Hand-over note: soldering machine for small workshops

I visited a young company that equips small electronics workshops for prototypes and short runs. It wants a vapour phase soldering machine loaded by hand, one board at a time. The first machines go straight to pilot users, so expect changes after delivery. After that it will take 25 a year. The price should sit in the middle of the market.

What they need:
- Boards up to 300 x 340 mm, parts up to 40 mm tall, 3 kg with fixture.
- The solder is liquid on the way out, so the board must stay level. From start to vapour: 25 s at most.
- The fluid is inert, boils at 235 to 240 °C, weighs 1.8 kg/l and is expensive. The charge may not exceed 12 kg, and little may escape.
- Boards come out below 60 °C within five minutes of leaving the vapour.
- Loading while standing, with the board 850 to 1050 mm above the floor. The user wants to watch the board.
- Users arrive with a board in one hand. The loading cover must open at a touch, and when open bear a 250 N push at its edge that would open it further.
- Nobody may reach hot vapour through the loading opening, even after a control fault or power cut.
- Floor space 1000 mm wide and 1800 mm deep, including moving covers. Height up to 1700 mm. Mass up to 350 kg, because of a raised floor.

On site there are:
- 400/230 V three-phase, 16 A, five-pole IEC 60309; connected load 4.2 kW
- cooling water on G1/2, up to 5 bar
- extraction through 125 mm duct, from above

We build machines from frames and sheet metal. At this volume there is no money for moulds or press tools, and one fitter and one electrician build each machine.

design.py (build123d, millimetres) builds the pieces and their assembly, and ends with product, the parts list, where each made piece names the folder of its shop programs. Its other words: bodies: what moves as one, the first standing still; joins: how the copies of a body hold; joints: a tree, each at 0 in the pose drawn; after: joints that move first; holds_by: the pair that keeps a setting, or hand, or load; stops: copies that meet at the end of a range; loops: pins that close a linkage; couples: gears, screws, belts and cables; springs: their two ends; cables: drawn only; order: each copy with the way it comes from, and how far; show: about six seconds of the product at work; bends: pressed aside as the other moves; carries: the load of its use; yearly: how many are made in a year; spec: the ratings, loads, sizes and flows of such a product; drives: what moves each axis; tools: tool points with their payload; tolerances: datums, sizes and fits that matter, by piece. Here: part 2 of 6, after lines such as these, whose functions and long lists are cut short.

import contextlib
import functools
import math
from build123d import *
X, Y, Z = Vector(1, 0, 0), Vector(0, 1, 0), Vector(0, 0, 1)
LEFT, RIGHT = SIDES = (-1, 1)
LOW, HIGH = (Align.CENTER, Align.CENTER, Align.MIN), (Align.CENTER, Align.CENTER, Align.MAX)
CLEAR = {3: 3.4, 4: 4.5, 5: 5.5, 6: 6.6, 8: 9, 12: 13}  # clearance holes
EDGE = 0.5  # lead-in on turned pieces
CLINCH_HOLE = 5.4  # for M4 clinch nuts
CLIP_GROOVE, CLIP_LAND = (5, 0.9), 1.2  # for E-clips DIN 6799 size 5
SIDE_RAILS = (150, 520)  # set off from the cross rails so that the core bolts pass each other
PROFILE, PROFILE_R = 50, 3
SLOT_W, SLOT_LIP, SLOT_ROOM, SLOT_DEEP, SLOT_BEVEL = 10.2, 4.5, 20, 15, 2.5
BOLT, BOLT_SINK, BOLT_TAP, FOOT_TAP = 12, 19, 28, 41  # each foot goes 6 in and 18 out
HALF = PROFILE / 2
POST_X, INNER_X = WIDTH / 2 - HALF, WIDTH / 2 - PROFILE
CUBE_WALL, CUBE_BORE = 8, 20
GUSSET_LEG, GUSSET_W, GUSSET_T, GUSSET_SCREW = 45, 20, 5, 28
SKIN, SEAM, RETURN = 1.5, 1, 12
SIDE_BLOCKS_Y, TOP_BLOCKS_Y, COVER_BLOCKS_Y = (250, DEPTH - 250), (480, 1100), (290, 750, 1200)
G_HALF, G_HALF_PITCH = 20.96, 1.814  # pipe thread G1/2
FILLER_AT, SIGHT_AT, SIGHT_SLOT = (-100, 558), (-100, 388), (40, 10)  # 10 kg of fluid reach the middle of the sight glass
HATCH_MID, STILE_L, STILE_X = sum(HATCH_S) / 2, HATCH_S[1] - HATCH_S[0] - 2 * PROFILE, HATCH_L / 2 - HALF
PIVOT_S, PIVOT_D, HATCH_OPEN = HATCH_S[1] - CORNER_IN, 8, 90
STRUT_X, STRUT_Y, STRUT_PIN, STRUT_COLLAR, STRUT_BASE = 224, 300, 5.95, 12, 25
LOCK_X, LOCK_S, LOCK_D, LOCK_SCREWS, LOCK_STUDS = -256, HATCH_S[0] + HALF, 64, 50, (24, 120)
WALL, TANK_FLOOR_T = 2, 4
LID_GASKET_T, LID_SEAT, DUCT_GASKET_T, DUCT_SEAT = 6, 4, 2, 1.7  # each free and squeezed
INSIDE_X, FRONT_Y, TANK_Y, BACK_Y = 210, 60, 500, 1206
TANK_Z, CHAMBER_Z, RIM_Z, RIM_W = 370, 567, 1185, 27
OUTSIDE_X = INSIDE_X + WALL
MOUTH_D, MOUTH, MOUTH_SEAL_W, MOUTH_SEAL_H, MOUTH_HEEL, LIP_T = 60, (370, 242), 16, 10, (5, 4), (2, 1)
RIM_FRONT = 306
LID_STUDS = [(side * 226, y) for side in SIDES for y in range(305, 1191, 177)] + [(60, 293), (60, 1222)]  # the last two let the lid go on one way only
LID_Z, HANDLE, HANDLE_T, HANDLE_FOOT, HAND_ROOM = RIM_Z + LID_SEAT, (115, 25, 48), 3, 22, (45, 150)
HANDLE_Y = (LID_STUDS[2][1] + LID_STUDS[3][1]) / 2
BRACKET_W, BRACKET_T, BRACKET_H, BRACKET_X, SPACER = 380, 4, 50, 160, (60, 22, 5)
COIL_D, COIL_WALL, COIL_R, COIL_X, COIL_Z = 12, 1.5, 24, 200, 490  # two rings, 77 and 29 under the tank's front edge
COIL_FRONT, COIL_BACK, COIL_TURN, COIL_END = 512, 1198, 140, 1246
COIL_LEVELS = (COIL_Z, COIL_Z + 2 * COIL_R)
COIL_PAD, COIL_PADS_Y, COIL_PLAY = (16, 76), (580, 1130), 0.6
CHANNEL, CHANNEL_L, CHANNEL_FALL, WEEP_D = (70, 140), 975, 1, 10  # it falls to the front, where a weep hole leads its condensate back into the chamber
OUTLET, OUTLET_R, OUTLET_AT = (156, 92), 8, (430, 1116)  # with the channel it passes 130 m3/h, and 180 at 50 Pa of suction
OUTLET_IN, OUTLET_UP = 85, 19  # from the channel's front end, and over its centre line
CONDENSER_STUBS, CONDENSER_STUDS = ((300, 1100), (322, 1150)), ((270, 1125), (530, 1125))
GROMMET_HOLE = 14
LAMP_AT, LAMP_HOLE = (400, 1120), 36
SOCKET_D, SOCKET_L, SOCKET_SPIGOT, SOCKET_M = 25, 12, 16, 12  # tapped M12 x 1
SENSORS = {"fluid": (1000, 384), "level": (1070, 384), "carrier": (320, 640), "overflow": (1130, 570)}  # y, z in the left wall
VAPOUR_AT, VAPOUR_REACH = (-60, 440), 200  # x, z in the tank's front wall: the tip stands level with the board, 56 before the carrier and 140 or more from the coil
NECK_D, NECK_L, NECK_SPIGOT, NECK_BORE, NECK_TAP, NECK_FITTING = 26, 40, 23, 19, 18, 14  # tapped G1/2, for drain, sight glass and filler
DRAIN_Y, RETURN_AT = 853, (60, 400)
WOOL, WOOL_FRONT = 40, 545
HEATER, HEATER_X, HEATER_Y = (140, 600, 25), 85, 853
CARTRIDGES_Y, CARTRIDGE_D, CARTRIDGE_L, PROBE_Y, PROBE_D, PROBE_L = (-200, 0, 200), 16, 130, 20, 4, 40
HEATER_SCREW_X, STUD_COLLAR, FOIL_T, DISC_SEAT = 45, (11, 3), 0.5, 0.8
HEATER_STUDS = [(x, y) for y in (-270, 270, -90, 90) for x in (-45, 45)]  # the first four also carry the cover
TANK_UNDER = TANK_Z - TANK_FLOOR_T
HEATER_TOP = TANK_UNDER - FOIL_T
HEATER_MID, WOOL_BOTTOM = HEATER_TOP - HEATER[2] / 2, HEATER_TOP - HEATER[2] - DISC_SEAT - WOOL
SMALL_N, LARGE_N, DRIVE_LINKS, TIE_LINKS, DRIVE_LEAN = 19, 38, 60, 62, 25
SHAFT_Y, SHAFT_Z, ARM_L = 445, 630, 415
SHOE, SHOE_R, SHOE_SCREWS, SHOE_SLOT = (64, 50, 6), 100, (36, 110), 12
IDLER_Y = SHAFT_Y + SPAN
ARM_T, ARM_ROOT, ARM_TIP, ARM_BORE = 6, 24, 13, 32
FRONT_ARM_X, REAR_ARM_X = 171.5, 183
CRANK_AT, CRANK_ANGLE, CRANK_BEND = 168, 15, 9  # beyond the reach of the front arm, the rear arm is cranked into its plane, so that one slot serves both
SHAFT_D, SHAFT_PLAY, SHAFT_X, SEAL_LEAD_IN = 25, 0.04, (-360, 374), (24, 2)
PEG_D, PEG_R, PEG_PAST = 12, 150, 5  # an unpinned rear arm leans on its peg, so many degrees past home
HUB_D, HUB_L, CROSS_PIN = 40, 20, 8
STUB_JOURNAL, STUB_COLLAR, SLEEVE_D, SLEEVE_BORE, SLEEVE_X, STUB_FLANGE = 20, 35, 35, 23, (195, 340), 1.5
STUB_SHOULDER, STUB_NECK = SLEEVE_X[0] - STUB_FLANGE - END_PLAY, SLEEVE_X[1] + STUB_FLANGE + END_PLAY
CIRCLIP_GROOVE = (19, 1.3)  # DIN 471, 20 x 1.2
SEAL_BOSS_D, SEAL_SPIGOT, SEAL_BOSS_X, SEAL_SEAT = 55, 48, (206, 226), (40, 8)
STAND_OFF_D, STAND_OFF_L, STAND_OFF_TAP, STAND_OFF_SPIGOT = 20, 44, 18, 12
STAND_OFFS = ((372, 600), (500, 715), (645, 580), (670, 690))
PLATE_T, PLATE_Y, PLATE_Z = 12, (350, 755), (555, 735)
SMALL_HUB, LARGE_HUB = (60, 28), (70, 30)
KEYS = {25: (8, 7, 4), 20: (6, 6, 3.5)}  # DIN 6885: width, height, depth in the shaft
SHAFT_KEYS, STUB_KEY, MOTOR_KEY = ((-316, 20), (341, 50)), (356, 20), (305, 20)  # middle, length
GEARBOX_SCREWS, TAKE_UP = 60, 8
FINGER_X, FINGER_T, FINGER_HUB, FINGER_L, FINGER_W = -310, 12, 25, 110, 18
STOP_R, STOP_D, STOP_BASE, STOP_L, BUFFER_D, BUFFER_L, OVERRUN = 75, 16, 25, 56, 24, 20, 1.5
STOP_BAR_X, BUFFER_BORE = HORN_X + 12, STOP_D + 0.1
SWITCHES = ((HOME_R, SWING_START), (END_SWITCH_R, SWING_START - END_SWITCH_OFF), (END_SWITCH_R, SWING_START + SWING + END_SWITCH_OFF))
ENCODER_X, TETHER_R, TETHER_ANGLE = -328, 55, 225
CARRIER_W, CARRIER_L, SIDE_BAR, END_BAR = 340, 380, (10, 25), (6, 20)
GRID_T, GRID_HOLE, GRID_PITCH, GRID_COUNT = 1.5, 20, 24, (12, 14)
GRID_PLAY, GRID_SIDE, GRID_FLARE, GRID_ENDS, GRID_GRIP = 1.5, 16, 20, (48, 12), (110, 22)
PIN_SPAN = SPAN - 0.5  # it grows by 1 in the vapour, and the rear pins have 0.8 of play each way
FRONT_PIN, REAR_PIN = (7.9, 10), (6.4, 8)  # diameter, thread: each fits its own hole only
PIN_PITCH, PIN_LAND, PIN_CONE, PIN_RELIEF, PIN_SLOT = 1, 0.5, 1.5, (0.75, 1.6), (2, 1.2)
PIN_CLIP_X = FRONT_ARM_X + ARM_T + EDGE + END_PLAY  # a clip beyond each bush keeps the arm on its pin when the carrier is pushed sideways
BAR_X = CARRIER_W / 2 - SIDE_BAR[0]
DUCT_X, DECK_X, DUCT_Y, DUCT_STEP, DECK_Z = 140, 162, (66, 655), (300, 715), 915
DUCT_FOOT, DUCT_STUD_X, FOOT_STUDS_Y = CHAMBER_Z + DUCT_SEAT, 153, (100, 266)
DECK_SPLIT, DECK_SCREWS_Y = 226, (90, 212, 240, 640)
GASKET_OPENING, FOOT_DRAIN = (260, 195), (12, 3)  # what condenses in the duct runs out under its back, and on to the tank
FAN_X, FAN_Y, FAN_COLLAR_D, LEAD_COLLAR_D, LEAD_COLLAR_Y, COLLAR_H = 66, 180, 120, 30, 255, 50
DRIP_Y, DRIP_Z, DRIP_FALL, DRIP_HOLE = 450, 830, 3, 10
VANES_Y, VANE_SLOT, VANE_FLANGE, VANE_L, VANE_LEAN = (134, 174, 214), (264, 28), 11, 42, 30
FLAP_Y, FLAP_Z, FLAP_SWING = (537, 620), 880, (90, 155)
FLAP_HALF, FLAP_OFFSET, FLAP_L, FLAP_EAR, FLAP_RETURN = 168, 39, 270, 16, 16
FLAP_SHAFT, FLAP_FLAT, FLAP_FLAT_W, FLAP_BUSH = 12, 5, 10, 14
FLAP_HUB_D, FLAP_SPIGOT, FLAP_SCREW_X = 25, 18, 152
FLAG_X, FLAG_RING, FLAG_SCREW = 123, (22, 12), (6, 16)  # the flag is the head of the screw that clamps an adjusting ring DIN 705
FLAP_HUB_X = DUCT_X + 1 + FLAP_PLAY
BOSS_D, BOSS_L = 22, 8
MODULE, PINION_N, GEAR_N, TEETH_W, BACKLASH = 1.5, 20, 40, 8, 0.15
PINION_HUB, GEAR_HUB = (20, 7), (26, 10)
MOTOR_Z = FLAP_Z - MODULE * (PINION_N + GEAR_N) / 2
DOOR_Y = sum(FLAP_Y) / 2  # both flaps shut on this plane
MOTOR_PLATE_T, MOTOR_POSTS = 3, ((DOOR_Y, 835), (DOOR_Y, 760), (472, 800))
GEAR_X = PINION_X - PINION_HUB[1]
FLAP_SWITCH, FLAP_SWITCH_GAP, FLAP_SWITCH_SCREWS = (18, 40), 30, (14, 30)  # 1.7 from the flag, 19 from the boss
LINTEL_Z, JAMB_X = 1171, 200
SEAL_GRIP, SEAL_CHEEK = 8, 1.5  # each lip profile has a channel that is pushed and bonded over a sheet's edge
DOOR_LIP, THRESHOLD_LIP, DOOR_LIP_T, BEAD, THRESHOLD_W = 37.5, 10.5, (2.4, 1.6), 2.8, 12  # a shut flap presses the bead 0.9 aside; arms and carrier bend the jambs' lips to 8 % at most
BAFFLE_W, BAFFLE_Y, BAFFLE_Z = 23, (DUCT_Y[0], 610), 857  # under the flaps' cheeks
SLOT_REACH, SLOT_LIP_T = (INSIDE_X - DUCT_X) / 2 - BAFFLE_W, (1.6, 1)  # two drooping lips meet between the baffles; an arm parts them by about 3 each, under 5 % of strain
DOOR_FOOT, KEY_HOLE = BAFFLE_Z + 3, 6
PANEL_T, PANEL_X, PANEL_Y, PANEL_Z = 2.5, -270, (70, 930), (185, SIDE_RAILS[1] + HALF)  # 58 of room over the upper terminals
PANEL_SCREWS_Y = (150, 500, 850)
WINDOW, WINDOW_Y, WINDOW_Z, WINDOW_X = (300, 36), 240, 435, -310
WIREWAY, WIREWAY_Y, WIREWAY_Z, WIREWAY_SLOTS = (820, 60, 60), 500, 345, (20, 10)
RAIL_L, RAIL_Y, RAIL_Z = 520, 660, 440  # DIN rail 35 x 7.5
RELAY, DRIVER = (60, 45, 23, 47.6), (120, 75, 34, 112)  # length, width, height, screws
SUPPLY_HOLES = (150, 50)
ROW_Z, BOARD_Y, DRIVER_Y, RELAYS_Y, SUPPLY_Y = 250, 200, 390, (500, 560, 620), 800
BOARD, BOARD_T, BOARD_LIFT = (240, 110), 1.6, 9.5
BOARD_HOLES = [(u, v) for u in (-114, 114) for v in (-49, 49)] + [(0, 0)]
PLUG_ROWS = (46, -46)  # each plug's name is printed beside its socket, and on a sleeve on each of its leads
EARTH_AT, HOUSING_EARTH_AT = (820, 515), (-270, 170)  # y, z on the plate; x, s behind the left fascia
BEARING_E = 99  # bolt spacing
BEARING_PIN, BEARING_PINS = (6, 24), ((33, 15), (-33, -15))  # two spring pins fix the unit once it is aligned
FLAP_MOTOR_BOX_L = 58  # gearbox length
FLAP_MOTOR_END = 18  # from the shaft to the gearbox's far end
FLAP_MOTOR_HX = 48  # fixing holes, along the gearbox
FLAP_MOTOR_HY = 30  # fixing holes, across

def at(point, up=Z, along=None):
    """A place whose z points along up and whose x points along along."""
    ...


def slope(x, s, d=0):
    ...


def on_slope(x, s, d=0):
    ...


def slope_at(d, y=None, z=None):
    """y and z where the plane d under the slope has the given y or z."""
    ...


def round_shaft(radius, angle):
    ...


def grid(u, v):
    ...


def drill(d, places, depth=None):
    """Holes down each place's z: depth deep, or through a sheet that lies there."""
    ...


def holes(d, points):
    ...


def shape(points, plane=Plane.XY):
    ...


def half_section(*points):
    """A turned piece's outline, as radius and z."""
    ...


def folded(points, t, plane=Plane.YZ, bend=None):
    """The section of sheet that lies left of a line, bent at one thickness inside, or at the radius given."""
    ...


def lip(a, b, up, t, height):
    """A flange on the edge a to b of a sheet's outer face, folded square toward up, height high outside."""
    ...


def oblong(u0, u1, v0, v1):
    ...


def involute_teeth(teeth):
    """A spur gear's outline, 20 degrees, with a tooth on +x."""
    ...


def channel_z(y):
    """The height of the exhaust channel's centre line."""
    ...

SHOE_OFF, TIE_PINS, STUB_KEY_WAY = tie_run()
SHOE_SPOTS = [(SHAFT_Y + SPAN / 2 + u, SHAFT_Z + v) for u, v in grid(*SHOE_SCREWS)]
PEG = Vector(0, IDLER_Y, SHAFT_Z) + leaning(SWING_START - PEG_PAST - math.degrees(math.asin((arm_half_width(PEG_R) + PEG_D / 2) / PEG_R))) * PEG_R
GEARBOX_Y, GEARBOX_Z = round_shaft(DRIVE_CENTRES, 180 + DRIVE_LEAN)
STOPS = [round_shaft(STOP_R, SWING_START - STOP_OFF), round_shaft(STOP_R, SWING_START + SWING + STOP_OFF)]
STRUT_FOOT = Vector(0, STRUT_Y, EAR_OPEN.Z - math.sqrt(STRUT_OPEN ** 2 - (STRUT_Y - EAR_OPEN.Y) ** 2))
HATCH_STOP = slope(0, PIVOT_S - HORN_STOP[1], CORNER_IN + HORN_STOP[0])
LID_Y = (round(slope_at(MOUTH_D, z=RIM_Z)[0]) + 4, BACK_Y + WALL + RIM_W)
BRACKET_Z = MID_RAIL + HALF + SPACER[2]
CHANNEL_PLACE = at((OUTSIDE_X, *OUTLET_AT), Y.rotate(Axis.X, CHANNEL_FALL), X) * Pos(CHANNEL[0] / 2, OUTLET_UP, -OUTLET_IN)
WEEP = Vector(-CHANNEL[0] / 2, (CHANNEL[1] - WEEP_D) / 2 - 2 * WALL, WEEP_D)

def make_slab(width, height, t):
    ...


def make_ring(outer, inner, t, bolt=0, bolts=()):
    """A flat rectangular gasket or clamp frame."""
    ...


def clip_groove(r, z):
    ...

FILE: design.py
# ---- Process housing. Side walls lie with their inner face on x = 0.

LOCK_STUD_SPOTS = [(p.Y, p.Z) for p in (slope(0, LOCK_S + side * LOCK_STUDS[0] / 2, LOCK_STUDS[1]) for side in SIDES)]
RIM_STUDS = {LEFT: [], RIGHT: [], "front": [], "rear": []}
for x, y in LID_STUDS:
    RIM_STUDS[x / abs(x) if abs(x) > INSIDE_X else "front" if y < RIM_FRONT else "rear"].append(Pos(x, y, RIM_Z))


def side_lip(side, y0, y1, z, top, height):
    """A flange folded outward from the top or the foot of a side wall."""
    ends = [(0, y0, z), (0, y1, z)]
    return lip(*ends[::-side if top else side], X * side, WALL, height)


def make_side_wall(side):
    top, floor = RIM_Z - 2 * WALL, CHAMBER_Z - WALL
    brow = slope_at(MOUTH_D, z=top)
    with BuildPart() as wall:
        with BuildSketch(Plane.YZ):
            Polygon((FRONT_Y, floor), (TANK_Y - WALL, floor), (TANK_Y - WALL, TANK_Z), (BACK_Y + WALL, TANK_Z), (BACK_Y + WALL, top), brow, slope_at(MOUTH_D, y=FRONT_Y), align=None)
            holes(SEAL_SPIGOT + 0.2, [(SHAFT_Y, SHAFT_Z)])
            holes(SLEEVE_D + 0.2, [(IDLER_Y, SHAFT_Z)])
            holes(STRUT_COLLAR + 0.2, [(STRUT_FOOT.Y, STRUT_FOOT.Z)])
            holes(STOP_D + 0.1, [(HATCH_STOP.Y, HATCH_STOP.Z)])
            holes(STAND_OFF_SPIGOT + 0.2, STAND_OFFS)
            holes(PEG_STEPS[0][0] + 0.2, [(PEG.Y, PEG.Z)])
            if side == LEFT:
                holes(SOCKET_SPIGOT + 0.2, SENSORS.values())
                holes(LAMP_HOLE + 0.5, [LAMP_AT])
            else:
                with Locations(OUTLET_AT):
                    RectangleRounded(*OUTLET, OUTLET_R, rotation=CHANNEL_FALL, mode=Mode.SUBTRACT)
                holes(WEEP_D, [tuple((CHANNEL_PLACE * Pos(WEEP)).position)[1:]])
                holes(GROMMET_HOLE, CONDENSER_STUBS)
        extrude(amount=side * WALL)
        add(side_lip(side, LID_Y[0], BACK_Y + WALL, top, True, WALL + RIM_W))
        drill(5, [Pos(-side * INSIDE_X, 0) * p for p in RIM_STUDS[side]])
    return wall.part


def make_front_wall():
    with BuildPart() as wall:
        extrude(folded([(RIM_FRONT, RIM_Z), slope_at(MOUTH_D, z=RIM_Z), slope_at(MOUTH_D, y=FRONT_Y), (FRONT_Y, CHAMBER_Z - WALL)], WALL), INSIDE_X, both=True)
        with BuildSketch(Plane(on_slope(0, HATCH_MID, MOUTH_D))):
            RectangleRounded(*MOUTH, 4)
        extrude(amount=-WALL, mode=Mode.SUBTRACT)
        drill(5, RIM_STUDS["front"])
    return wall.part


FOOT_STUD_SPOTS = [(side * DUCT_STUD_X, y) for side in SIDES for y in FOOT_STUDS_Y]
FAN_SPOTS = [(side * FAN_X, FAN_Y) for side in SIDES]
VAPOUR_PLACE = at((VAPOUR_AT[0], TANK_Y - WALL, VAPOUR_AT[1]), -Y, X)
DRAIN_NECK = at((0, DRAIN_Y, TANK_UNDER - NECK_L), -Z, X)
FILLER_NECK, SIGHT_NECK = (at((x, BACK_Y + WALL + NECK_L, z), Y, Z) for x, z in (FILLER_AT, SIGHT_AT))


def make_chamber_floor():
    under = CHAMBER_Z - WALL
    with BuildPart() as floor:
        extrude(folded([(FRONT_Y + WALL, under), (TANK_Y - WALL, under), (TANK_Y - WALL, TANK_Z)], WALL), INSIDE_X, both=True)
        with BuildSketch(Plane.XY.offset(under)):
            with Locations(*FAN_SPOTS):
                Circle(FAN_COLLAR_D / 2 + 0.15)
            with Locations((0, LEAD_COLLAR_Y)):
                Circle(LEAD_COLLAR_D / 2 + 0.15)
            with Locations(*FOOT_STUD_SPOTS):
                Circle(3)
            with Locations(RETURN_AT):
                Circle(SOCKET_SPIGOT / 2 + 0.1)
        extrude(amount=WALL, mode=Mode.SUBTRACT)
        drill(SOCKET_SPIGOT + 0.2, [VAPOUR_PLACE])
    return floor.part


def make_collar(d):
    """Stands up round an opening in the chamber floor, so that fluid on the floor can only run back to the tank."""
    with BuildPart() as collar:
        with BuildSketch():
            Circle(d / 2)
            Circle(d / 2 - WALL, mode=Mode.SUBTRACT)
        extrude(amount=COLLAR_H)
    return collar.part


def make_tank_floor():
    with BuildPart() as floor:
        with BuildSketch():
            Polygon(*oblong(-OUTSIDE_X, OUTSIDE_X, TANK_Y - WALL, BACK_Y + WALL), align=None)
            holes(NECK_SPIGOT + 0.2, [(0, DRAIN_Y)])
        extrude(amount=TANK_FLOOR_T)
    return floor.part


def make_rear_wall():
    with BuildPart() as wall:
        extrude(folded([(LID_Y[1], RIM_Z), (BACK_Y, RIM_Z), (BACK_Y, TANK_Z)], WALL), INSIDE_X, both=True)
        drill(COIL_D + 0.4, [at((COIL_X, BACK_Y, z), Y) for z in COIL_LEVELS])
        drill(NECK_SPIGOT + 0.2, [neck * Pos(0, 0, -NECK_L) for neck in (FILLER_NECK, SIGHT_NECK)])
        drill(5, RIM_STUDS["rear"])
    return wall.part


def make_housing_bracket(reach, slide, wide):
    """Its back lies on y = 0, its foot on z = 0. The front slots set the housing against the hatch; in the rear ones it grows."""
    with BuildPart() as bracket:
        extrude(folded([(0, BRACKET_H), (0, 0), (reach + 18, 0)], BRACKET_T), BRACKET_W / 2, both=True)
        with BuildSketch():
            with Locations(*[(side * BRACKET_X, reach) for side in SIDES]):
                SlotCenterToCenter(slide, wide, rotation=90)
        extrude(amount=BRACKET_T, mode=Mode.SUBTRACT)
    return bracket.part


def make_thermal_spacer():
    with BuildPart() as spacer:
        with BuildSketch():
            RectangleRounded(*SPACER[:2], 2)
            holes(CLEAR[6], [(0, 0)])
        extrude(amount=SPACER[2])
    return spacer.part


def make_cooling_coil():
    """Runs round the whole tank, turns back, and runs round it again. It is fast only at its two ends, which lie one above the other."""
    x, (low, high) = COIL_X, COIL_LEVELS
    with BuildPart() as coil:
        with BuildLine() as path:
            for z in COIL_LEVELS:
                FilletPolyline((x, COIL_END, z), (x, COIL_FRONT, z), (-x, COIL_FRONT, z), (-x, COIL_BACK, z), (COIL_TURN, COIL_BACK, z), radius=COIL_R)
            ThreePointArc((COIL_TURN, COIL_BACK, low), (COIL_TURN + COIL_R, COIL_BACK, low + COIL_R), (COIL_TURN, COIL_BACK, high))
        with BuildSketch(Plane((x, COIL_END, low), X, -Y)):
            Circle(COIL_D / 2)
            Circle(COIL_D / 2 - COIL_WALL, mode=Mode.SUBTRACT)
        sweep(path=path.wire())
    return coil.part


def make_coil_pad():
    """A comb on the wall, x = 0: the cold tubes lie loose in its slots, and slide there as the tank grows."""
    with BuildPart() as pad:
        with BuildSketch():
            Rectangle(*COIL_PAD, align=(Align.MIN, Align.CENTER))
            with Locations(*[(INSIDE_X - COIL_X - COIL_PLAY + COIL_D / 2, side * COIL_R + COIL_PLAY / 2) for side in SIDES]):
                SlotCenterToCenter(COIL_D, COIL_D + COIL_PLAY, mode=Mode.SUBTRACT)
        extrude(amount=WALL)
    return pad.part


CHANNEL_INLET = Plane((-CHANNEL[0] / 2, -OUTLET_UP, OUTLET_IN), Z, -X)


def make_exhaust_channel():
    with BuildPart() as channel:
        with BuildSketch():
            RectangleRounded(*CHANNEL, 2 * WALL)
            RectangleRounded(CHANNEL[0] - 2 * WALL, CHANNEL[1] - 2 * WALL, WALL, mode=Mode.SUBTRACT)
        extrude(amount=CHANNEL_L)
        with BuildSketch(CHANNEL_INLET):
            RectangleRounded(*OUTLET, OUTLET_R)
        extrude(amount=-WALL, mode=Mode.SUBTRACT)
        drill(WEEP_D, [at(WEEP, -X)], WALL)
    return channel.part


def make_channel_cap():
    with BuildPart() as cap:
        with BuildSketch():
            RectangleRounded(*CHANNEL, 2 * WALL)
        extrude(amount=WALL)
    return cap.part


def stepped(steps, bore=0):
    """The outline of a turned piece from steps of (diameter, from z, to z), with a lead-in at each end of outside and bore."""
    outside = [(d / 2, z) for d, *ends in steps for z in ends]
    (r0, z0), (r1, z1) = outside[0], outside[-1]
    outside = [(r0 - EDGE, z0), (r0, z0 + EDGE), *outside[1:-1], (r1, z1 - EDGE), (r1 - EDGE, z1)]
    return outside, [(bore / 2 + EDGE, z1), (bore / 2, z1 - EDGE), (bore / 2, z0 + EDGE), (bore / 2 + EDGE, z0)] if bore else [(0, z1), (0, z0)]


def make_turned(steps, bore=0):
    outside, inside = stepped(steps, bore)
    with BuildPart() as piece:
        revolve(half_section(*outside, *inside), Axis.Z)
    return piece.part


SOCKET_STEPS = [(SOCKET_D, 0, SOCKET_L), (SOCKET_SPIGOT, SOCKET_L, SOCKET_L + WALL)]
BOX_SOCKET_STEPS = [SOCKET_STEPS[0], (SOCKET_SPIGOT, SOCKET_L, SOCKET_L + SKIN)]
NECK_STEPS = [(NECK_SPIGOT, -NECK_L - WALL, -NECK_L), (NECK_D, -NECK_L, 0)]
SEAL_BOSS_STEPS = [(SEAL_BOSS_D, 0, SEAL_BOSS_X[1] - OUTSIDE_X), (SEAL_SPIGOT, SEAL_BOSS_X[1] - OUTSIDE_X, SEAL_BOSS_X[1] - SEAL_BOSS_X[0])]
SLEEVE_STEPS = [(SLEEVE_D, 0, SLEEVE_X[1] - SLEEVE_X[0])]
HUB_STEPS = [(HUB_D, 0, HUB_L), (ARM_BORE - 0.2, HUB_L, HUB_L + ARM_T)]
BOSS_STEPS = [(BOSS_D, 0, BOSS_L), (FLAP_SPIGOT, BOSS_L, BOSS_L + WALL)]
FLAP_HUB_STEPS = [(FLAP_HUB_D, 0, FLAP_HALF - WALL - FLAP_HUB_X), (FLAP_SPIGOT, FLAP_HALF - WALL - FLAP_HUB_X, FLAP_HALF - FLAP_HUB_X)]


def make_seated(steps, bore, seat):
    """A boss or sleeve with a seat for a shaft seal in its end at z = 0."""
    r, deep = seat[0] / 2, seat[1]
    with BuildPart() as boss:
        add(make_turned(steps, bore))
        revolve(half_section((0, 0), (r + EDGE, 0), (r, EDGE), (r, deep), (0, deep)), Axis.Z, mode=Mode.SUBTRACT)
    return boss.part


def make_tank_neck():
    """Reaches out through the insulation; its mouth lies on z = 0."""
    with BuildPart() as neck:
        add(make_turned(NECK_STEPS, NECK_BORE))
        drill(G_HALF, [Pos(0, 0, 0)], NECK_TAP)
    return neck.part


STAND_OFF_STEPS = [(STAND_OFF_SPIGOT, -WALL, 0), (STAND_OFF_D, 0, STAND_OFF_L)]
PEG_STEPS = [(8, -WALL, 0), (PEG_D, 0, INSIDE_X - REAR_ARM_X + 1)]
STOP_POST_STEPS = [(STOP_D, 0, BUFFER_L), (STOP_BASE, BUFFER_L, STOP_L)]


def make_post(steps):
    """A stand-off or stop post, tapped M8 in its top."""
    top = [Pos(0, 0, steps[-1][2])]
    with BuildPart() as post:
        add(make_turned(steps))
        drill(8, top, STAND_OFF_TAP)
        drill(6.8, top, STAND_OFF_TAP + 4)
    return post.part


def make_stop_bar():
    """Passes through both walls; the open hatch's horns bear on its ends."""
    with BuildPart() as bar:
        Cylinder(STOP_D / 2, 2 * STOP_BAR_X)
    return bar.part


def make_lid_plate(t, opening):
    """The service lid, or its gasket."""
    with BuildPart() as lid:
        with BuildSketch():
            with Locations((0, sum(LID_Y) / 2)):
                RectangleRounded(2 * (OUTSIDE_X + RIM_W), LID_Y[1] - LID_Y[0], 6)
            if opening:
                Polygon(*oblong(-INSIDE_X, INSIDE_X, RIM_FRONT, BACK_Y), align=None, mode=Mode.SUBTRACT)
            holes(7, LID_STUDS)
        extrude(amount=t)
    return lid.part


def make_lid_handle():
    (span, wide, high), foot = HANDLE, HANDLE[0] / 2 + HANDLE_FOOT
    with BuildPart() as handle:
        extrude(folded([(-foot, 0), (-span / 2, 0), (-span / 2, high), (span / 2, high), (span / 2, 0), (foot, 0)], HANDLE_T), wide / 2, both=True)
    return handle.part


def make_lintel():
    with BuildPart() as lintel:
        extrude(folded([(25, 0), (-WALL / 2, 0), (-WALL / 2, LINTEL_Z - LID_Z)], WALL), INSIDE_X - 1.5, both=True)
    return lintel.part


def heater_screws():
    return [at((HEATER_SCREW_X, y, -HEATER[2]), -Z) for y in (*CARTRIDGES_Y, PROBE_Y)]


def make_heater_plate():
    side = [at((HEATER[0] / 2, y, -HEATER[2] / 2), X) for y in (*CARTRIDGES_Y, PROBE_Y)]
    with BuildPart() as plate:
        Box(*HEATER, align=HIGH)
        drill(CARTRIDGE_D, side[:-1], HEATER[0])
        drill(PROBE_D + 0.2, side[-1:], PROBE_L)
        drill(8, [Pos(p) for p in HEATER_STUDS], HEATER[2])
        drill(STUD_COLLAR[0] + 3, [Pos(p) for p in HEATER_STUDS], STUD_COLLAR[1] + 1)
        drill(4, heater_screws(), HEATER[2] / 2)
    return plate.part


def make_heater_foil():
    with BuildPart() as foil:
        with BuildSketch():
            Rectangle(*HEATER[:2])
            holes(STUD_COLLAR[0] + 3, HEATER_STUDS)
        extrude(amount=FOIL_T)
    return foil.part


def make_lid_wool():
    length = BACK_Y - DOOR_Y - 20
    with BuildPart() as wool:
        with BuildSketch():
            with Locations((0, (DOOR_Y + BACK_Y) / 2)):
                Rectangle(2 * INSIDE_X, length)
            with Locations(*[(side * INSIDE_X, HANDLE_Y) for side in SIDES]):
                Rectangle(2 * HAND_ROOM[0], HAND_ROOM[1], mode=Mode.SUBTRACT)
        extrude(amount=WOOL)
    return wool.part


def make_side_wool(side):
    front, step, back = TANK_Y - WALL - WOOL, CHAMBER_Z - 7, BACK_Y + WALL + WOOL
    top = [(y, channel_z(y) - CHANNEL[1] / 2 - 1 if side == RIGHT else RIM_Z - 3 * WALL) for y in (back, WOOL_FRONT)]
    with BuildPart() as wool:
        with BuildSketch(Plane.YZ):
            Polygon((front, WOOL_BOTTOM), (back, WOOL_BOTTOM), *top, (WOOL_FRONT, step), (front, step), align=None)
            holes(SLEEVE_D + 8, [(IDLER_Y, SHAFT_Z)])
            holes(STAND_OFF_D + 8, STAND_OFFS[2:])
            if side == LEFT:
                holes(SOCKET_D + 10, [spot for spot in SENSORS.values() if spot[0] > WOOL_FRONT])
        extrude(amount=side * WOOL)
    return wool.part


def make_rear_wool():
    with BuildPart() as wool:
        with BuildSketch():
            Polygon(*oblong(-OUTSIDE_X, OUTSIDE_X, WOOL_BOTTOM, RIM_Z - 3 * WALL), align=None)
            Polygon(*oblong(-BRACKET_W / 2 - 1, BRACKET_W / 2 + 1, BRACKET_Z - 1, BRACKET_Z + BRACKET_H + 1), align=None, mode=Mode.SUBTRACT)
            with Locations(*[(COIL_X, z) for z in COIL_LEVELS]):
                Rectangle(30, 30, mode=Mode.SUBTRACT)
            holes(NECK_D + 2, [FILLER_AT, SIGHT_AT])
        extrude(amount=WOOL)
    return wool.part


def make_front_wool():
    with BuildPart() as wool:
        with BuildSketch():
            Polygon(*oblong(-OUTSIDE_X, OUTSIDE_X, WOOL_BOTTOM, CHAMBER_Z - 3 * WALL), align=None)
            with Locations(*[(side * (OUTSIDE_X - 20), HEATER_MID) for side in SIDES]):
                Rectangle(40, 16, mode=Mode.SUBTRACT)  # the heaters' leads
            holes(SOCKET_D + 10, [VAPOUR_AT])
        extrude(amount=WOOL)
    return wool.part


def heater_place(side):
    return at((side * HEATER_X, HEATER_Y, HEATER_TOP), Z, X * side)


HEATER_STUD_PLACES = [heater_place(side) * at(p, -Z) for p in HEATER_STUDS for side in SIDES]


def make_under_heater(t, hole, spots):
    """The cover under one heater plate, or the slab on it: they come down on four screws, and the plate with its cartridges after them."""
    with BuildPart() as cover:
        with BuildSketch():
            Polygon(*oblong(SEAM / 2 - HEATER_X, OUTSIDE_X - SEAM - HEATER_X, TANK_Y - HEATER_Y, BACK_Y - HEATER_Y), align=None)
            holes(hole, spots)
            holes(NECK_D + 3, [(-HEATER_X, DRAIN_Y - HEATER_Y)])
        extrude(amount=t)
    return cover.part


def make_heater_cover():
    return make_under_heater(SKIN, CLEAR[6], HEATER_STUDS[:4])


def make_bottom_wool():
    return make_under_heater(WOOL, 20, HEATER_STUDS)


# ---- Transport


def arm_outline():
    lean = math.asin((ARM_ROOT - ARM_TIP) / ARM_L)
    u, v = math.sin(lean), math.cos(lean)
    with BuildSketch() as outline:
        with BuildLine():
            root = ThreePointArc((ARM_ROOT * u, ARM_ROOT * v), (-ARM_ROOT, 0), (ARM_ROOT * u, -ARM_ROOT * v))
            tip = ThreePointArc((ARM_L + ARM_TIP * u, -ARM_TIP * v), (ARM_L + ARM_TIP, 0), (ARM_L + ARM_TIP * u, ARM_TIP * v))
            Line(root @ 1, tip @ 0)
            Line(tip @ 1, root @ 0)
        make_face()
        holes(ARM_BORE, [(0, 0)])
        holes(PIVOT_D + 2, [(ARM_L, 0)])
    return outline.sketch


def make_arm():  # its edges are rounded and polished for the lips
    with BuildPart() as arm:
        extrude(arm_outline(), ARM_T, dir=Z)
    return arm.part


def make_rear_arm():  # its edges are rounded and polished for the lips
    inward = REAR_ARM_X - FRONT_ARM_X
    line = [(-2 * ARM_ROOT, 0), (CRANK_AT, 0), (CRANK_AT + inward / math.tan(math.radians(CRANK_ANGLE)), -inward), (ARM_L + 2 * ARM_TIP, -inward)]
    with BuildPart() as arm:
        extrude(folded(line, ARM_T, Plane.XZ, CRANK_BEND), 2 * ARM_ROOT, both=True)
        extrude(arm_outline(), 2 * inward, both=True, mode=Mode.INTERSECT)
    return arm.part


def make_arm_hub():
    with BuildPart() as hub:
        add(make_turned(HUB_STEPS, SHAFT_D))
        drill(CROSS_PIN, [at((HUB_D / 2, 0, HUB_L / 2), X)], HUB_D)
    return hub.part


def keyway(d, middle, length):
    """A key's seat in the +x side of a shaft along z."""
    wide, _, deep = KEYS[d]
    with BuildSketch(Plane((d / 2 - deep, 0, middle), Z, X)) as seat:
        SlotOverall(length, wide)
    return seat.sketch


CROSS_PINS_X = [side * (FRONT_ARM_X - HUB_L / 2) for side in SIDES]


def shaft_outline(d):
    (tip, taper), (left, right) = SEAL_LEAD_IN, SHAFT_X
    return [(tip / 2, left), (d / 2, left + taper), (d / 2, right - taper), (tip / 2, right)]


def make_drive_shaft():
    with BuildPart() as shaft:
        revolve(half_section((0, SHAFT_X[0]), *shaft_outline(SHAFT_D - SHAFT_PLAY), (0, SHAFT_X[1])), Axis.Z)
        for key in SHAFT_KEYS:
            extrude(keyway(SHAFT_D, *key), SHAFT_D / 2, mode=Mode.SUBTRACT)
        drill(CROSS_PIN, [at((SHAFT_D / 2, 0, x), X) for x in CROSS_PINS_X], SHAFT_D)
    return shaft.part


def stub_steps(side):
    journal, inner = STUB_JOURNAL - SHAFT_PLAY, REAR_ARM_X + ARM_T
    steps = [(ARM_BORE - 0.2, REAR_ARM_X, inner), (STUB_COLLAR, inner, STUB_SHOULDER)]
    if side == RIGHT:
        return steps + [(journal, STUB_SHOULDER, STUB_NECK + SMALL_HUB[1] + 1)]
    groove = STUB_NECK + CIRCLIP_GROOVE[1]
    return steps + [(journal, STUB_SHOULDER, STUB_NECK), (CIRCLIP_GROOVE[0], STUB_NECK, groove), (journal, groove, groove + 4)]


def make_idler_stub(side):
    with BuildPart() as stub:
        add(make_turned(stub_steps(side)))
        if side == RIGHT:
            extrude(keyway(STUB_JOURNAL, *STUB_KEY), STUB_JOURNAL / 2, mode=Mode.SUBTRACT)
    return stub.part


BEARING_SPOTS = [(SHAFT_Y, SHAFT_Z + side * BEARING_E / 2) for side in SIDES]

GEARBOX_SPOTS = [(GEARBOX_Y + u, GEARBOX_Z + v) for u, v in grid(GEARBOX_SCREWS, GEARBOX_SCREWS)]


def bearing_pin_spots(side):
    """Their nominal places: the holes are drilled at assembly, wherever the aligned housing has its own."""
    return [(SHAFT_Y - side * v, SHAFT_Z + u) for u, v in BEARING_PINS]


def make_bearing_plate(side):
    """x and y are the machine's y and z. The right one carries the gear motor in slots, the left one stops, switches and encoder."""
    (near, far), (low, high) = PLATE_Y, PLATE_Z
    leg = [(near, low + 30), (GEARBOX_Y - 55, GEARBOX_Z + 55), (GEARBOX_Y - 55, GEARBOX_Z - 55), (GEARBOX_Y + 55, GEARBOX_Z - 55), (SHAFT_Y + 40, low)]
    with BuildPart() as plate:
        with BuildSketch() as outline:
            Polygon(*(leg if side == RIGHT else [(near, low)]), (far, low), (far, high), (near, high), align=None)
            fillet(outline.vertices(), 12)
            holes(SEAL_SEAT[0] + 4, [(SHAFT_Y, SHAFT_Z)])  # the shaft seal passes
            holes(SLEEVE_D + 0.4, [(IDLER_Y, SHAFT_Z)])
            holes(BOLT, BEARING_SPOTS)
            holes(BEARING_PIN[0], bearing_pin_spots(side))
            holes(CLEAR[8], STAND_OFFS)
            if side == RIGHT:
                holes(8, SHOE_SPOTS)
                with Locations(*GEARBOX_SPOTS):
                    SlotCenterToCenter(TAKE_UP, CLEAR[8], rotation=90 - DRIVE_LEAN, mode=Mode.SUBTRACT)
                with Locations((GEARBOX_Y, GEARBOX_Z)):
                    SlotCenterToCenter(TAKE_UP, STUB_JOURNAL + 6, rotation=90 - DRIVE_LEAN, mode=Mode.SUBTRACT)
            else:
                holes(CLEAR[8], STOPS)
                holes(SOCKET_M, [round_shaft(*switch) for switch in SWITCHES])
                holes(5, [round_shaft(TETHER_R, TETHER_ANGLE)])
        extrude(amount=PLATE_T)
    return plate.part


def make_chain_shoe():
    """The chain's rollers run on its crown, at the origin. Both shoes moved in take up slack; one in and one out level the carrier, by 2 degrees of the arm each way."""
    wide, high, t = SHOE
    with BuildPart() as shoe:
        with BuildSketch() as outline:
            with Locations((0, SHOE_R)):
                Circle(SHOE_R)
            Rectangle(wide, 2 * high, mode=Mode.INTERSECT)
            fillet(outline.vertices().filter_by(lambda v: abs(v.X) > 1), 4)
            with Locations(*[(side * SHOE_SCREWS[0] / 2, round(SHOE_SCREWS[1] / 2 - SHOE_OFF)) for side in SIDES]):
                SlotCenterToCenter(SHOE_SLOT, CLEAR[8], rotation=90, mode=Mode.SUBTRACT)
        extrude(amount=t / 2, both=True)
    return shoe.part


def key_top(d):
    return d / 2 - KEYS[d][2] + KEYS[d][1]


def make_stop_finger_blank():
    half = FINGER_W / 2
    with BuildPart() as finger:
        with BuildSketch() as outline:
            Circle(FINGER_HUB)
            Polygon(*oblong(0, FINGER_L, -half, half), align=None)
            fillet([v for v in outline.vertices() if abs(abs(v.Y) - half) < 0.01], 6)
        extrude(amount=FINGER_T)
    return finger.part


def make_stop_finger():
    with BuildPart() as finger:
        add(make_stop_finger_blank())
        with BuildSketch():
            Circle(SHAFT_D / 2)
            Rectangle(key_top(SHAFT_D) + 0.3, KEYS[SHAFT_D][0], align=(Align.MIN, Align.CENTER))
        extrude(amount=FINGER_T, mode=Mode.SUBTRACT)
        drill(6, [at((-FINGER_HUB, 0, FINGER_T / 2), -X)], FINGER_HUB)
    return finger.part


def make_stop_buffer():
    with BuildPart() as buffer:
        with BuildSketch():
            Circle(BUFFER_D / 2)
            Circle(BUFFER_BORE / 2, mode=Mode.SUBTRACT)
        extrude(amount=BUFFER_L)
    return buffer.part


CARRIER_PINS = ((FRONT_PIN, -PIN_SPAN / 2), (REAR_PIN, PIN_SPAN / 2))


def make_carrier_side_bar():
    """The pins are sunk into its inner face, x = 0."""
    with BuildPart() as bar:
        Box(*SIDE_BAR, CARRIER_L, align=(Align.MIN, Align.CENTER, Align.CENTER))
        for (_, thread), z in CARRIER_PINS:
            with Locations(at((0, 0, z), -X)):
                CounterSinkHole(thread / 2, thread / 2 + PIN_CONE + PIN_LAND, SIDE_BAR[0], 90)
    return bar.part


def make_carrier_bar(section):
    with BuildPart() as bar:
        Box(*section, 2 * BAR_X)
    return bar.part


def make_carrier_grid():
    """A tray for a board of 300 x 340. It lies loose in the frame, free to grow, and lifts out by its grip; its flared sides centre the board."""
    top, long = BAR_X - GRID_PLAY, CARRIER_L / 2 - END_BAR[0] - GRID_PLAY - 2 * GRID_T
    floor = top - GRID_SIDE * math.tan(math.radians(GRID_FLARE))
    half = round(floor) - 2 * GRID_T
    with BuildPart() as mesh:
        extrude(folded([(-top, GRID_SIDE), (-floor, 0), (floor, 0), (top, GRID_SIDE)], GRID_T, Plane.XZ), long, both=True)
        for end, high in zip(SIDES, GRID_ENDS):
            add(lip((end * half, end * long, 0), (-end * half, end * long, 0), Z, GRID_T, high))
        with BuildSketch(Plane.XZ.offset(long)):
            with Locations((0, GRID_ENDS[0] - 8 - GRID_GRIP[1] / 2)):
                SlotOverall(*GRID_GRIP)
        extrude(amount=2 * GRID_T, mode=Mode.SUBTRACT)
        with GridLocations(GRID_PITCH, GRID_PITCH, *GRID_COUNT):
            Box(GRID_HOLE, GRID_HOLE, 4 * GRID_T, mode=Mode.SUBTRACT)
    return mesh.part


def pin_outline(d, thread):
    """From the countersunk head, over relief, thread and the clip's groove, to the tip."""
    r, neck, groove = thread / 2, PIN_LAND + PIN_CONE, PIN_CLIP_X - BAR_X
    tip = groove + CLIP_GROOVE[1] + CLIP_LAND
    relief = [(r - PIN_RELIEF[0], neck), (r - PIN_RELIEF[0], neck + PIN_RELIEF[1]), (r, neck + PIN_RELIEF[1])]
    return [(r + PIN_CONE, 0), (r + PIN_CONE, PIN_LAND), (r, neck), *relief, (r, SIDE_BAR[0]), (d / 2, SIDE_BAR[0]), *clip_groove(d / 2, groove), (d / 2, tip - EDGE), (d / 2 - EDGE, tip)]


def make_carrier_pin(size):
    outline = pin_outline(*size)
    with BuildPart() as pin:
        revolve(half_section((0, 0), *outline, (0, outline[-1][1])), Axis.Z)
        brick(4 * size[1], PIN_SLOT[0], 0, PIN_SLOT[1], mode=Mode.SUBTRACT)
    return pin.part


# ---- Cooling duct and flaps

SWITCH_SCREW_SPOTS = [(y, FLAP_Z - FLAP_SWITCH_GAP - v) for y in FLAP_Y for v in FLAP_SWITCH_SCREWS]
DECK_SCREW_SPOTS = [(side * DUCT_STUD_X, y) for y in DECK_SCREWS_Y for side in SIDES]


def make_duct_side(side):
    (near, far), (step_y, step_z), low, high = DUCT_Y, DUCT_STEP, DUCT_FOOT + 2 * WALL, DECK_Z - 3 * WALL
    reach = DECK_X - DUCT_X + WALL
    with BuildPart() as plate:
        with BuildSketch(Plane.YZ):
            Polygon((near, low), (step_y, low), (step_y, step_z), (far, step_z), (far, high), (near, high), align=None)
            holes(FLAP_SPIGOT + 0.2, [(y, FLAP_Z) for y in FLAP_Y])
            holes(DRIP_HOLE, [(near + 2 * WALL + DRIP_HOLE / 2, DRIP_Z + DRIP_HOLE / 2)])
            if side == LEFT:
                holes(STAND_OFF_SPIGOT + 0.2, MOTOR_POSTS)
            else:
                holes(CLINCH_HOLE, SWITCH_SCREW_SPOTS)
        extrude(amount=side * WALL)
        add([side_lip(side, near, far, high, True, reach), side_lip(side, near, step_y, low, False, reach)])
        drill(CLINCH_HOLE, [Pos(side * (DUCT_STUD_X - DUCT_X + WALL), y, DECK_Z) for y in DECK_SCREWS_Y])
    return plate.part


def make_duct_back():
    with BuildPart() as back:
        extrude(folded([(DUCT_STEP[0], DUCT_FOOT), DUCT_STEP, (DUCT_Y[1], DUCT_STEP[1]), (DUCT_Y[1], DECK_Z - WALL)], WALL), DUCT_X - WALL, both=True)
        brick(FOOT_DRAIN[0], 4 * WALL, 0, FOOT_DRAIN[1], Pos(0, DUCT_STEP[0], DUCT_FOOT), Mode.SUBTRACT)
    return back.part


def make_duct_gasket():
    middle, long = (DUCT_Y[0] + DUCT_STEP[0]) / 2, DUCT_STEP[0] - DUCT_Y[0] + 6
    with BuildPart() as gasket:
        add(make_ring((2 * DECK_X + 4, long), GASKET_OPENING, DUCT_GASKET_T, 7, [(x, y - middle) for x, y in FOOT_STUD_SPOTS]))
        brick(FOOT_DRAIN[0], long, 0, DUCT_GASKET_T, Pos(0, long / 2), Mode.SUBTRACT)
    return gasket.part


def make_duct_web():
    """Closes the corner under the deck's flange; x and y are the machine's x and z. A key reaches the front flap's set screw through its hole."""
    top = DECK_Z - 2 * WALL
    with BuildPart() as web:
        with BuildSketch() as plate:
            Polygon(*oblong(DUCT_X, DECK_X, DOOR_FOOT, top), align=None)
            fillet(plate.vertices().sort_by_distance((DUCT_X, top))[0], WALL)
            holes(KEY_HOLE, [(FLAP_SCREW_X, FLAP_Z)])
        extrude(amount=WALL / 2, both=True)
    return web.part


def both_sides(half):
    return half + [(u, -v) for u, v in half[::-1]]


def seal_channel():
    """One half of the channel that grips a sheet, whose edge lies at u = 0; the lip grows from its last point."""
    outside = WALL / 2 + SEAL_CHEEK
    return [(0, WALL / 2), (-SEAL_GRIP, WALL / 2), (-SEAL_GRIP, outside), (WALL, outside)]


def bead(reach):
    thin = DOOR_LIP_T[1] / 2
    return [(reach - BEAD, thin), (reach - BEAD / 2 - thin, BEAD / 2), (reach - BEAD / 2 + thin, BEAD / 2), (reach, thin)]


def door_seal_section():
    return both_sides([*seal_channel(), (2 * WALL, DOOR_LIP_T[0] / 2), *bead(DOOR_LIP)])[::-1]


def threshold_section():
    return both_sides([(0, THRESHOLD_W / 2), (SEAL_CHEEK, THRESHOLD_W / 2), (SEAL_CHEEK, DOOR_LIP_T[1] / 2), *bead(THRESHOLD_LIP)])[::-1]


def slot_seal_section():
    """Its lip droops at 45 degrees."""
    half, (root, tip) = seal_channel(), (t * math.sqrt(2) for t in SLOT_LIP_T)
    top = half[-1][1]
    low = top - SLOT_REACH + WALL
    return [*[(u, -v) for u, v in half], (WALL, top - root), (SLOT_REACH - tip / 2, low - tip / 2), (SLOT_REACH, low), *half[::-1]]


def make_lip_seal(section, length, mitred=()):
    """A length of lip profile, from z = 0 up. Its start (-1) or end (1) may be mitred through u = 0."""
    with BuildPart() as seal:
        extrude(shape(section, Plane.XY.offset(-SEAL_GRIP * (-1 in mitred))), length + SEAL_GRIP * len(mitred), dir=Z)
        for end in mitred:
            split(bisect_by=Plane((0, 0, length * (end > 0)), z_dir=(1, 0, end)), keep=Keep.BOTTOM)
    return seal.part


BAFFLE_L, JAMB_L = BAFFLE_Y[1] - BAFFLE_Y[0], LINTEL_Z - BAFFLE_Z - WALL


def make_slot_seal(way):
    """The one whose lip points left, or right. Its mitred rear end leads the arm in."""
    return make_lip_seal(slot_seal_section(), BAFFLE_L - SEAL_GRIP, [-way])


def make_drip_tray():
    """Takes what drips through the fan deck to a hole in each side of the duct, and leads the air rearward over the flaps' motors first."""
    return make_slab(2 * (DUCT_X - WALL), DRIP_Y - DUCT_Y[0], WALL)


def make_air_vane():
    """Hangs behind a slot of the fan deck, and throws the air rearward between the board and the lying flap."""
    with BuildPart() as vane:
        extrude(folded([(VANE_FLANGE, 0), (0, 0), Vector(-VANE_L, 0).rotate(Axis.Z, VANE_LEAN)], WALL), VANE_SLOT[0] / 2 + 3, both=True)
    return vane.part


def make_deck_cover():
    with BuildPart() as cover:
        with BuildSketch():
            Polygon(*oblong(-DECK_X, DECK_X, DECK_SPLIT + SEAM / 2, DUCT_Y[1]), align=None)
            holes(CLEAR[4], DECK_SCREW_SPOTS[4:])
        extrude(amount=WALL)
    return cover.part


def make_fan_deck():
    with BuildPart() as deck:
        with BuildSketch():
            Polygon(*oblong(-DECK_X, DECK_X, DUCT_Y[0], DECK_SPLIT), align=None)
            holes(CLEAR[4], DECK_SCREW_SPOTS[:4])
            with Locations(*[(0, y - VANE_SLOT[1] / 2) for y in VANES_Y]):
                RectangleRounded(*VANE_SLOT, 3, mode=Mode.SUBTRACT)
        extrude(amount=WALL)
    return deck.part


def make_flap():
    """Its shaft is z; it reaches along +x, with its sealing face toward +y."""
    face, half, ear = FLAP_OFFSET + WALL, FLAP_HALF - 2 * WALL, FLAP_EAR
    fold = face - 2 * WALL
    with BuildPart() as flap:
        with BuildSketch(Plane.XY.offset(-half)):
            Polygon(*oblong(FLAP_OFFSET, FLAP_L, FLAP_OFFSET, face), align=None)
        extrude(amount=2 * half)
        for side in SIDES:
            add(lip(*[(FLAP_L, face, side * half), (FLAP_OFFSET, face, side * half)][::side], -Y, WALL, 2 * WALL))
            with BuildSketch(Plane.XY.offset(side * FLAP_HALF)) as cheek:
                Polygon((FLAP_OFFSET, fold), (FLAP_OFFSET, fold - 10), (-ear, ear), (-ear, -ear), (ear, -ear), (FLAP_L, face - FLAP_RETURN), (FLAP_L, fold), align=None)
                fillet([v for v in cheek.vertices() if v.X < 2 * ear], ear - 2)
                holes(FLAP_SPIGOT + 0.2, [(0, 0)])
            extrude(amount=-side * WALL)
    return flap.part


def make_flap_hub():
    with BuildPart() as hub:
        add(make_turned(FLAP_HUB_STEPS, FLAP_SHAFT))
        drill(5, [at((FLAP_HUB_D / 2, 0, FLAP_SCREW_X - FLAP_HUB_X), X)], FLAP_HUB_D / 2)
    return hub.part


GEAR_SCREW_X = GEAR_X - TEETH_W - GEAR_HUB[1] / 2
FLAP_FLATS = (-FLAP_SCREW_X, GEAR_SCREW_X, FLAP_SCREW_X)


def make_flap_shaft():
    with BuildPart() as shaft:
        add(make_turned([(FLAP_SHAFT - SHAFT_PLAY, -FLAP_HALF, FLAP_HALF)]))
        with Locations(*[(FLAP_FLAT, 0, z) for z in FLAP_FLATS]):
            Box(FLAP_SHAFT, FLAP_SHAFT, FLAP_FLAT_W, align=(Align.MIN, Align.CENTER, Align.CENTER), mode=Mode.SUBTRACT)
    return shaft.part


def make_spur_gear(teeth, hub, bore, screw):
    """The teeth lie from z = 0 up, the hub with its set screw above them."""
    with BuildPart() as gear:
        extrude(involute_teeth(teeth), TEETH_W, dir=Z)
        with Locations((0, 0, TEETH_W)):
            Cylinder(hub[0] / 2, hub[1], align=LOW)
        drill(bore, [Pos(0, 0, TEETH_W + hub[1])], TEETH_W + hub[1])
        chamfer([e for e in gear.edges().filter_by(GeomType.CIRCLE) if e.is_closed and e.center().Z != TEETH_W], EDGE)
        drill(screw, [at((hub[0] / 2, 0, TEETH_W + hub[1] / 2), X)], hub[0] / 2)
    return gear.part


MOTOR_HOLES = [(FLAP_MOTOR_END - FLAP_MOTOR_BOX_L / 2 + u, v) for u, v in grid(-FLAP_MOTOR_HX, FLAP_MOTOR_HY)]


def make_motor_plate():
    with BuildPart() as plate:
        with BuildSketch() as outline:
            Polygon(*oblong(MOTOR_POSTS[2][0] - 14, FLAP_Y[1] + 25, MOTOR_POSTS[1][1] - 14, MOTOR_Z + 22), align=None)
            fillet(outline.vertices(), 6)
            holes(CLEAR[8], MOTOR_POSTS)
            holes(13.5, [(y, MOTOR_Z) for y in FLAP_Y])
            holes(CLEAR[4], [(y + v, MOTOR_Z + u) for y in FLAP_Y for u, v in MOTOR_HOLES])
        extrude(amount=MOTOR_PLATE_T)
    return plate.part


# ---- Electrical plate and controller


def on_panel(y, z, turn=0, lift=0):
    return at((PANEL_X - lift, y, z), -X, -Y) * Rot(0, 0, turn)


def panel_screws():
    """The lower three go sideways into a side rail, the upper three down into the next."""
    return [at((-INNER_X, y, SIDE_RAILS[0]), X, Y) for y in PANEL_SCREWS_Y] + [at((-POST_X, y, PANEL_Z[1]), Z, Y) for y in PANEL_SCREWS_Y]


RAIL_SCREWS = [on_panel(RAIL_Y + v, RAIL_Z) for v in (-235, -40, 235)]
WIREWAY_SCREWS = [on_panel(WIREWAY_Y + v, WIREWAY_Z) for v in (-370, 0, 370)]
RELAY_SCREWS = [on_panel(y, ROW_Z + side * RELAY[3] / 2) for y in RELAYS_Y for side in SIDES]
DRIVER_SCREWS = [on_panel(DRIVER_Y + side * DRIVER[3] / 2, ROW_Z) for side in SIDES]
PLATE_NUTS = RAIL_SCREWS + WIREWAY_SCREWS + RELAY_SCREWS + DRIVER_SCREWS
SUPPLY_SCREWS = [on_panel(SUPPLY_Y + u, ROW_Z + v) for u, v in grid(*SUPPLY_HOLES)]
BOARD_POSTS = [on_panel(BOARD_Y, ROW_Z) * Pos(p) for p in BOARD_HOLES]
WINDOWS = [on_panel(WINDOW_Y, WINDOW_Z, lift=-PANEL_T / 2), at((WINDOW_X, WINDOW_Y, PANEL_Z[1] + PANEL_T / 2), Z, Y)]


def make_electrical_plate():
    low, high = PANEL_Z
    line = [(-POST_X - 11, high), (PANEL_X, high), (PANEL_X, low), (-INNER_X, low), (-INNER_X, SIDE_RAILS[0] - 15)]
    with BuildPart() as plate:
        extrude(folded(line, PANEL_T, Plane.XZ.offset(-PANEL_Y[0])), PANEL_Y[1] - PANEL_Y[0], dir=Y)
        drill(CLEAR[6], panel_screws())
        for y in (PANEL_Y[0], SIDE_BLOCKS_Y[0]):  # room for a gusset and a panel block
            brick(PROFILE - 10, 60, 0, PANEL_T, Pos(-POST_X, y, high), Mode.SUBTRACT)
        drill(CLINCH_HOLE, PLATE_NUTS)
        drill(CLEAR[4], SUPPLY_SCREWS)
        drill(4.2, BOARD_POSTS)
        drill(5, [on_panel(*EARTH_AT)])
        for place in WINDOWS:
            with BuildSketch(Plane(place)):
                SlotOverall(*WINDOW)
            extrude(amount=PANEL_T, both=True, mode=Mode.SUBTRACT)
    return plate.part


def plug_spot(row, k):
    return (k - 5) * WIREWAY_SLOTS[0], PLUG_ROWS[row]


def make_controller_board():
    with BuildPart() as board:
        with BuildSketch():
            Rectangle(*BOARD)
            holes(3.2, BOARD_HOLES)
        extrude(amount=BOARD_T)
    return board.part


# ---- Bought: screws and small standard parts

HEADS = {3: (5.5, 2.5), 4: (7, 3), 5: (8.5, 4), 6: (10, 5), 8: (13, 6), 12: (18, 10)}  # socket heads: diameter, key
BUTTONS = {4: (7.6, 2.5), 5: (9.5, 3), 6: (10.5, 4)}
NUTS = {4: (7, 3.2), 5: (8, 4.7), 6: (10, 5.2), 12: (18, 6)}  # across flats, height


def hexagon(flats, z0, z1, mode=Mode.ADD):
    extrude(shape([Vector(flats / math.sqrt(3), 0).rotate(Axis.Z, 60 * k) for k in range(6)], Plane.XY.offset(z0)), z1 - z0, dir=Z, mode=mode)


def rod(d, z0, z1, place=Pos(0, 0, 0), mode=Mode.ADD):
    with Locations(place * Pos(0, 0, z0)):
        Cylinder(d / 2, z1 - z0, align=LOW, mode=mode)


def brick(u, v, z0, z1, place=Pos(0, 0, 0), mode=Mode.ADD):
    with Locations(place * Pos(0, 0, z0)):
        Box(u, v, z1 - z0, align=LOW, mode=mode)


def shank(d, length):
    tip = min(0.12 * d, 0.6)
    return [(0, -length), (d / 2 - tip, -length), (d / 2, tip - length), (d / 2, 0)]


def make_cap_screw(d, length, high=None):
    (head, key), high = HEADS[d], high or d
    with BuildPart() as screw:
        revolve(half_section(*shank(d, length), (head / 2, 0), (head / 2, 0.9 * high), (head / 2 - 0.09 * high, high), (0, high)), Axis.Z)
        hexagon(key, 0.45 * high, high, Mode.SUBTRACT)
    return screw.part


def make_button_screw(d, length):
    (head, key), high = BUTTONS[d], 0.55 * d
    with BuildPart() as screw:
        with BuildSketch(Plane.XZ):
            with BuildLine():
                Polyline((0.21 * head, high), (0, high), *shank(d, length), (head / 2, 0), (head / 2, 0.15 * high))
                RadiusArc((head / 2, 0.15 * high), (0.21 * head, high), -0.6 * head)
            make_face()
        revolve(axis=Axis.Z)
        hexagon(key, 0.35 * high, high, Mode.SUBTRACT)
    return screw.part


def make_hexagon_bolt(d, length):
    with BuildPart() as bolt:
        revolve(half_section(*shank(d, length), (0, 0)), Axis.Z)
        hexagon(NUTS[d][0], 0, 0.625 * d)
    return bolt.part


def make_set_screw(d, length):
    with BuildPart() as screw:
        revolve(half_section(*shank(d, length), (0, 0)), Axis.Z)
        hexagon(d / 2, -0.45 * d, 0, Mode.SUBTRACT)
    return screw.part


def make_nut(d, flats=None, high=None):
    flats, high = (flats, high) if flats else NUTS[d]
    with BuildPart() as nut:
        hexagon(flats, 0, high)
        rod(d, 0, high, mode=Mode.SUBTRACT)
    return nut.part


def make_knurled_nut():
    with BuildPart() as nut:
        revolve(half_section((2.5, 0), (5, 0), (5, 6.5), (10, 6.5), (10, 11.5), (2.5, 11.5)), Axis.Z)
    return nut.part


def make_sleeve(bore, outside, length):
    with BuildPart() as sleeve:
        rod(outside, 0, length)
        rod(bore, 0, length, mode=Mode.SUBTRACT)
    return sleeve.part


def make_flag_ring():
    d, wide = FLAG_RING
    with BuildPart() as ring:
        add(make_turned([(d, -wide / 2, wide / 2)], FLAP_SHAFT))
        drill(FLAG_SCREW[0], [at((d / 2, 0, 0), X)], d / 2)
    return ring.part


def make_disc_spring():  # pressed from 1 to 0.8
    with BuildPart() as disc:
        revolve(half_section((3.1, 0.1), (6.25, 0), (6.25, 0.7), (3.1, 0.8)), Axis.Z)
    return disc.part


def make_dowel(d, length):
    with BuildPart() as pin:
        rod(d, 0, length)
        chamfer(pin.edges().filter_by(GeomType.CIRCLE), d / 10)
    return pin.part


def make_clip(groove, outside, t, gap):
    with BuildPart() as clip:
        add(make_sleeve(groove, outside, t))
        brick(outside, gap, 0, t, Pos(outside / 2, 0), Mode.SUBTRACT)
    return clip.part


def make_stud(d, length):
    with BuildPart() as stud:
        rod(d, 0, length)
        chamfer(stud.edges().sort_by(Axis.Z)[-1], 0.12 * d)
    return stud.part


def make_clinch_nut():
    with BuildPart() as nut:
        rod(7.9, 0, 2)
        rod(CLINCH_HOLE, -0.9, 0)
        rod(4, -0.9, 2, mode=Mode.SUBTRACT)
    return nut.part


def make_stub_grommet():
    with BuildPart() as grommet:
        revolve(half_section((5, 2), (9, 2), (9, 0), (GROMMET_HOLE / 2, 0), (GROMMET_HOLE / 2, -WALL), (7.8, -WALL), (6.5, -WALL - 2), (5, -WALL - 2)), Axis.Z)
    return grommet.part


def make_weld_stud(d, length, collar):
    with BuildPart() as stud:
        add(make_stud(d, length))
        rod(collar[0], 0, collar[1])
    return stud.part


def make_key(d, length):
    with BuildPart() as key:
        extrude(keyway(d, 0, length), KEYS[d][1])
    return key.part


def make_bush(bore, outside, length, flange):
    t = (outside - bore) / 2
    with BuildPart() as bush:
        revolve(half_section((bore / 2, t - length), (outside / 2 - 0.2, t - length), (outside / 2, t - length + 0.6), (outside / 2, 0), (flange / 2, 0), (flange / 2, t), (bore / 2, t)), Axis.Z)
    return bush.part


def make_spacer_post(d, flats, length, stem=0):
    """A hexagon spacer, tapped at the top, and at the bottom too if it has no stem."""
    with BuildPart() as post:
        hexagon(flats, 0, length)
        if stem:
            rod(d, -stem, 0)
        drill(d, [Pos(0, 0, length)], 2 * d + 2 if stem else length)
    return post.part


def make_ring_terminal():
    with BuildPart() as terminal:
        rod(10, 0, 1)
        brick(10, 5, 0, 1, Pos(7, 0))
        rod(5, 10, 20, at((0, 0, 2.5), X))
        rod(5.3, 0, 1, mode=Mode.SUBTRACT)
    return terminal.part


# ---- Bought: frame fittings


def make_corner_cube():
    faces = [at(way * HALF, way) for way in (X, Y, Z)]
    with BuildPart() as cube:
        Box(PROFILE, PROFILE, PROFILE)
        chamfer(cube.edges(), 1)
        drill(CUBE_BORE, faces, PROFILE - CUBE_WALL)
        drill(CLEAR[BOLT], faces, PROFILE)
    return cube.part


def gusset_screws():
    return [at((GUSSET_SCREW, 0, 0), Y, X), at((0, GUSSET_SCREW, 0), X, Y)]


def make_gusset():
    leg, t = GUSSET_LEG, GUSSET_T
    with BuildPart() as gusset:
        extrude(shape([(0, 0), (leg, 0), (leg, t), (t, leg), (0, leg)]), GUSSET_W / 2, both=True)
        brick(leg, leg, 3 - GUSSET_W / 2, GUSSET_W / 2 - 3, Pos(t + leg / 2, t + leg / 2), Mode.SUBTRACT)
        drill(CLEAR[6], gusset_screws())
    return gusset.part


def twist_foot():
    """A hammer head that clamps under a slot's lips after a quarter turn; the slot runs along x."""
    rod(SLOT_ROOM - 0.5, -SLOT_LIP - 4, -SLOT_LIP)
    brick(9.6, SLOT_ROOM, -SLOT_LIP - 4, -SLOT_LIP, mode=Mode.INTERSECT)
    rod(9.6, -SLOT_LIP, 0)
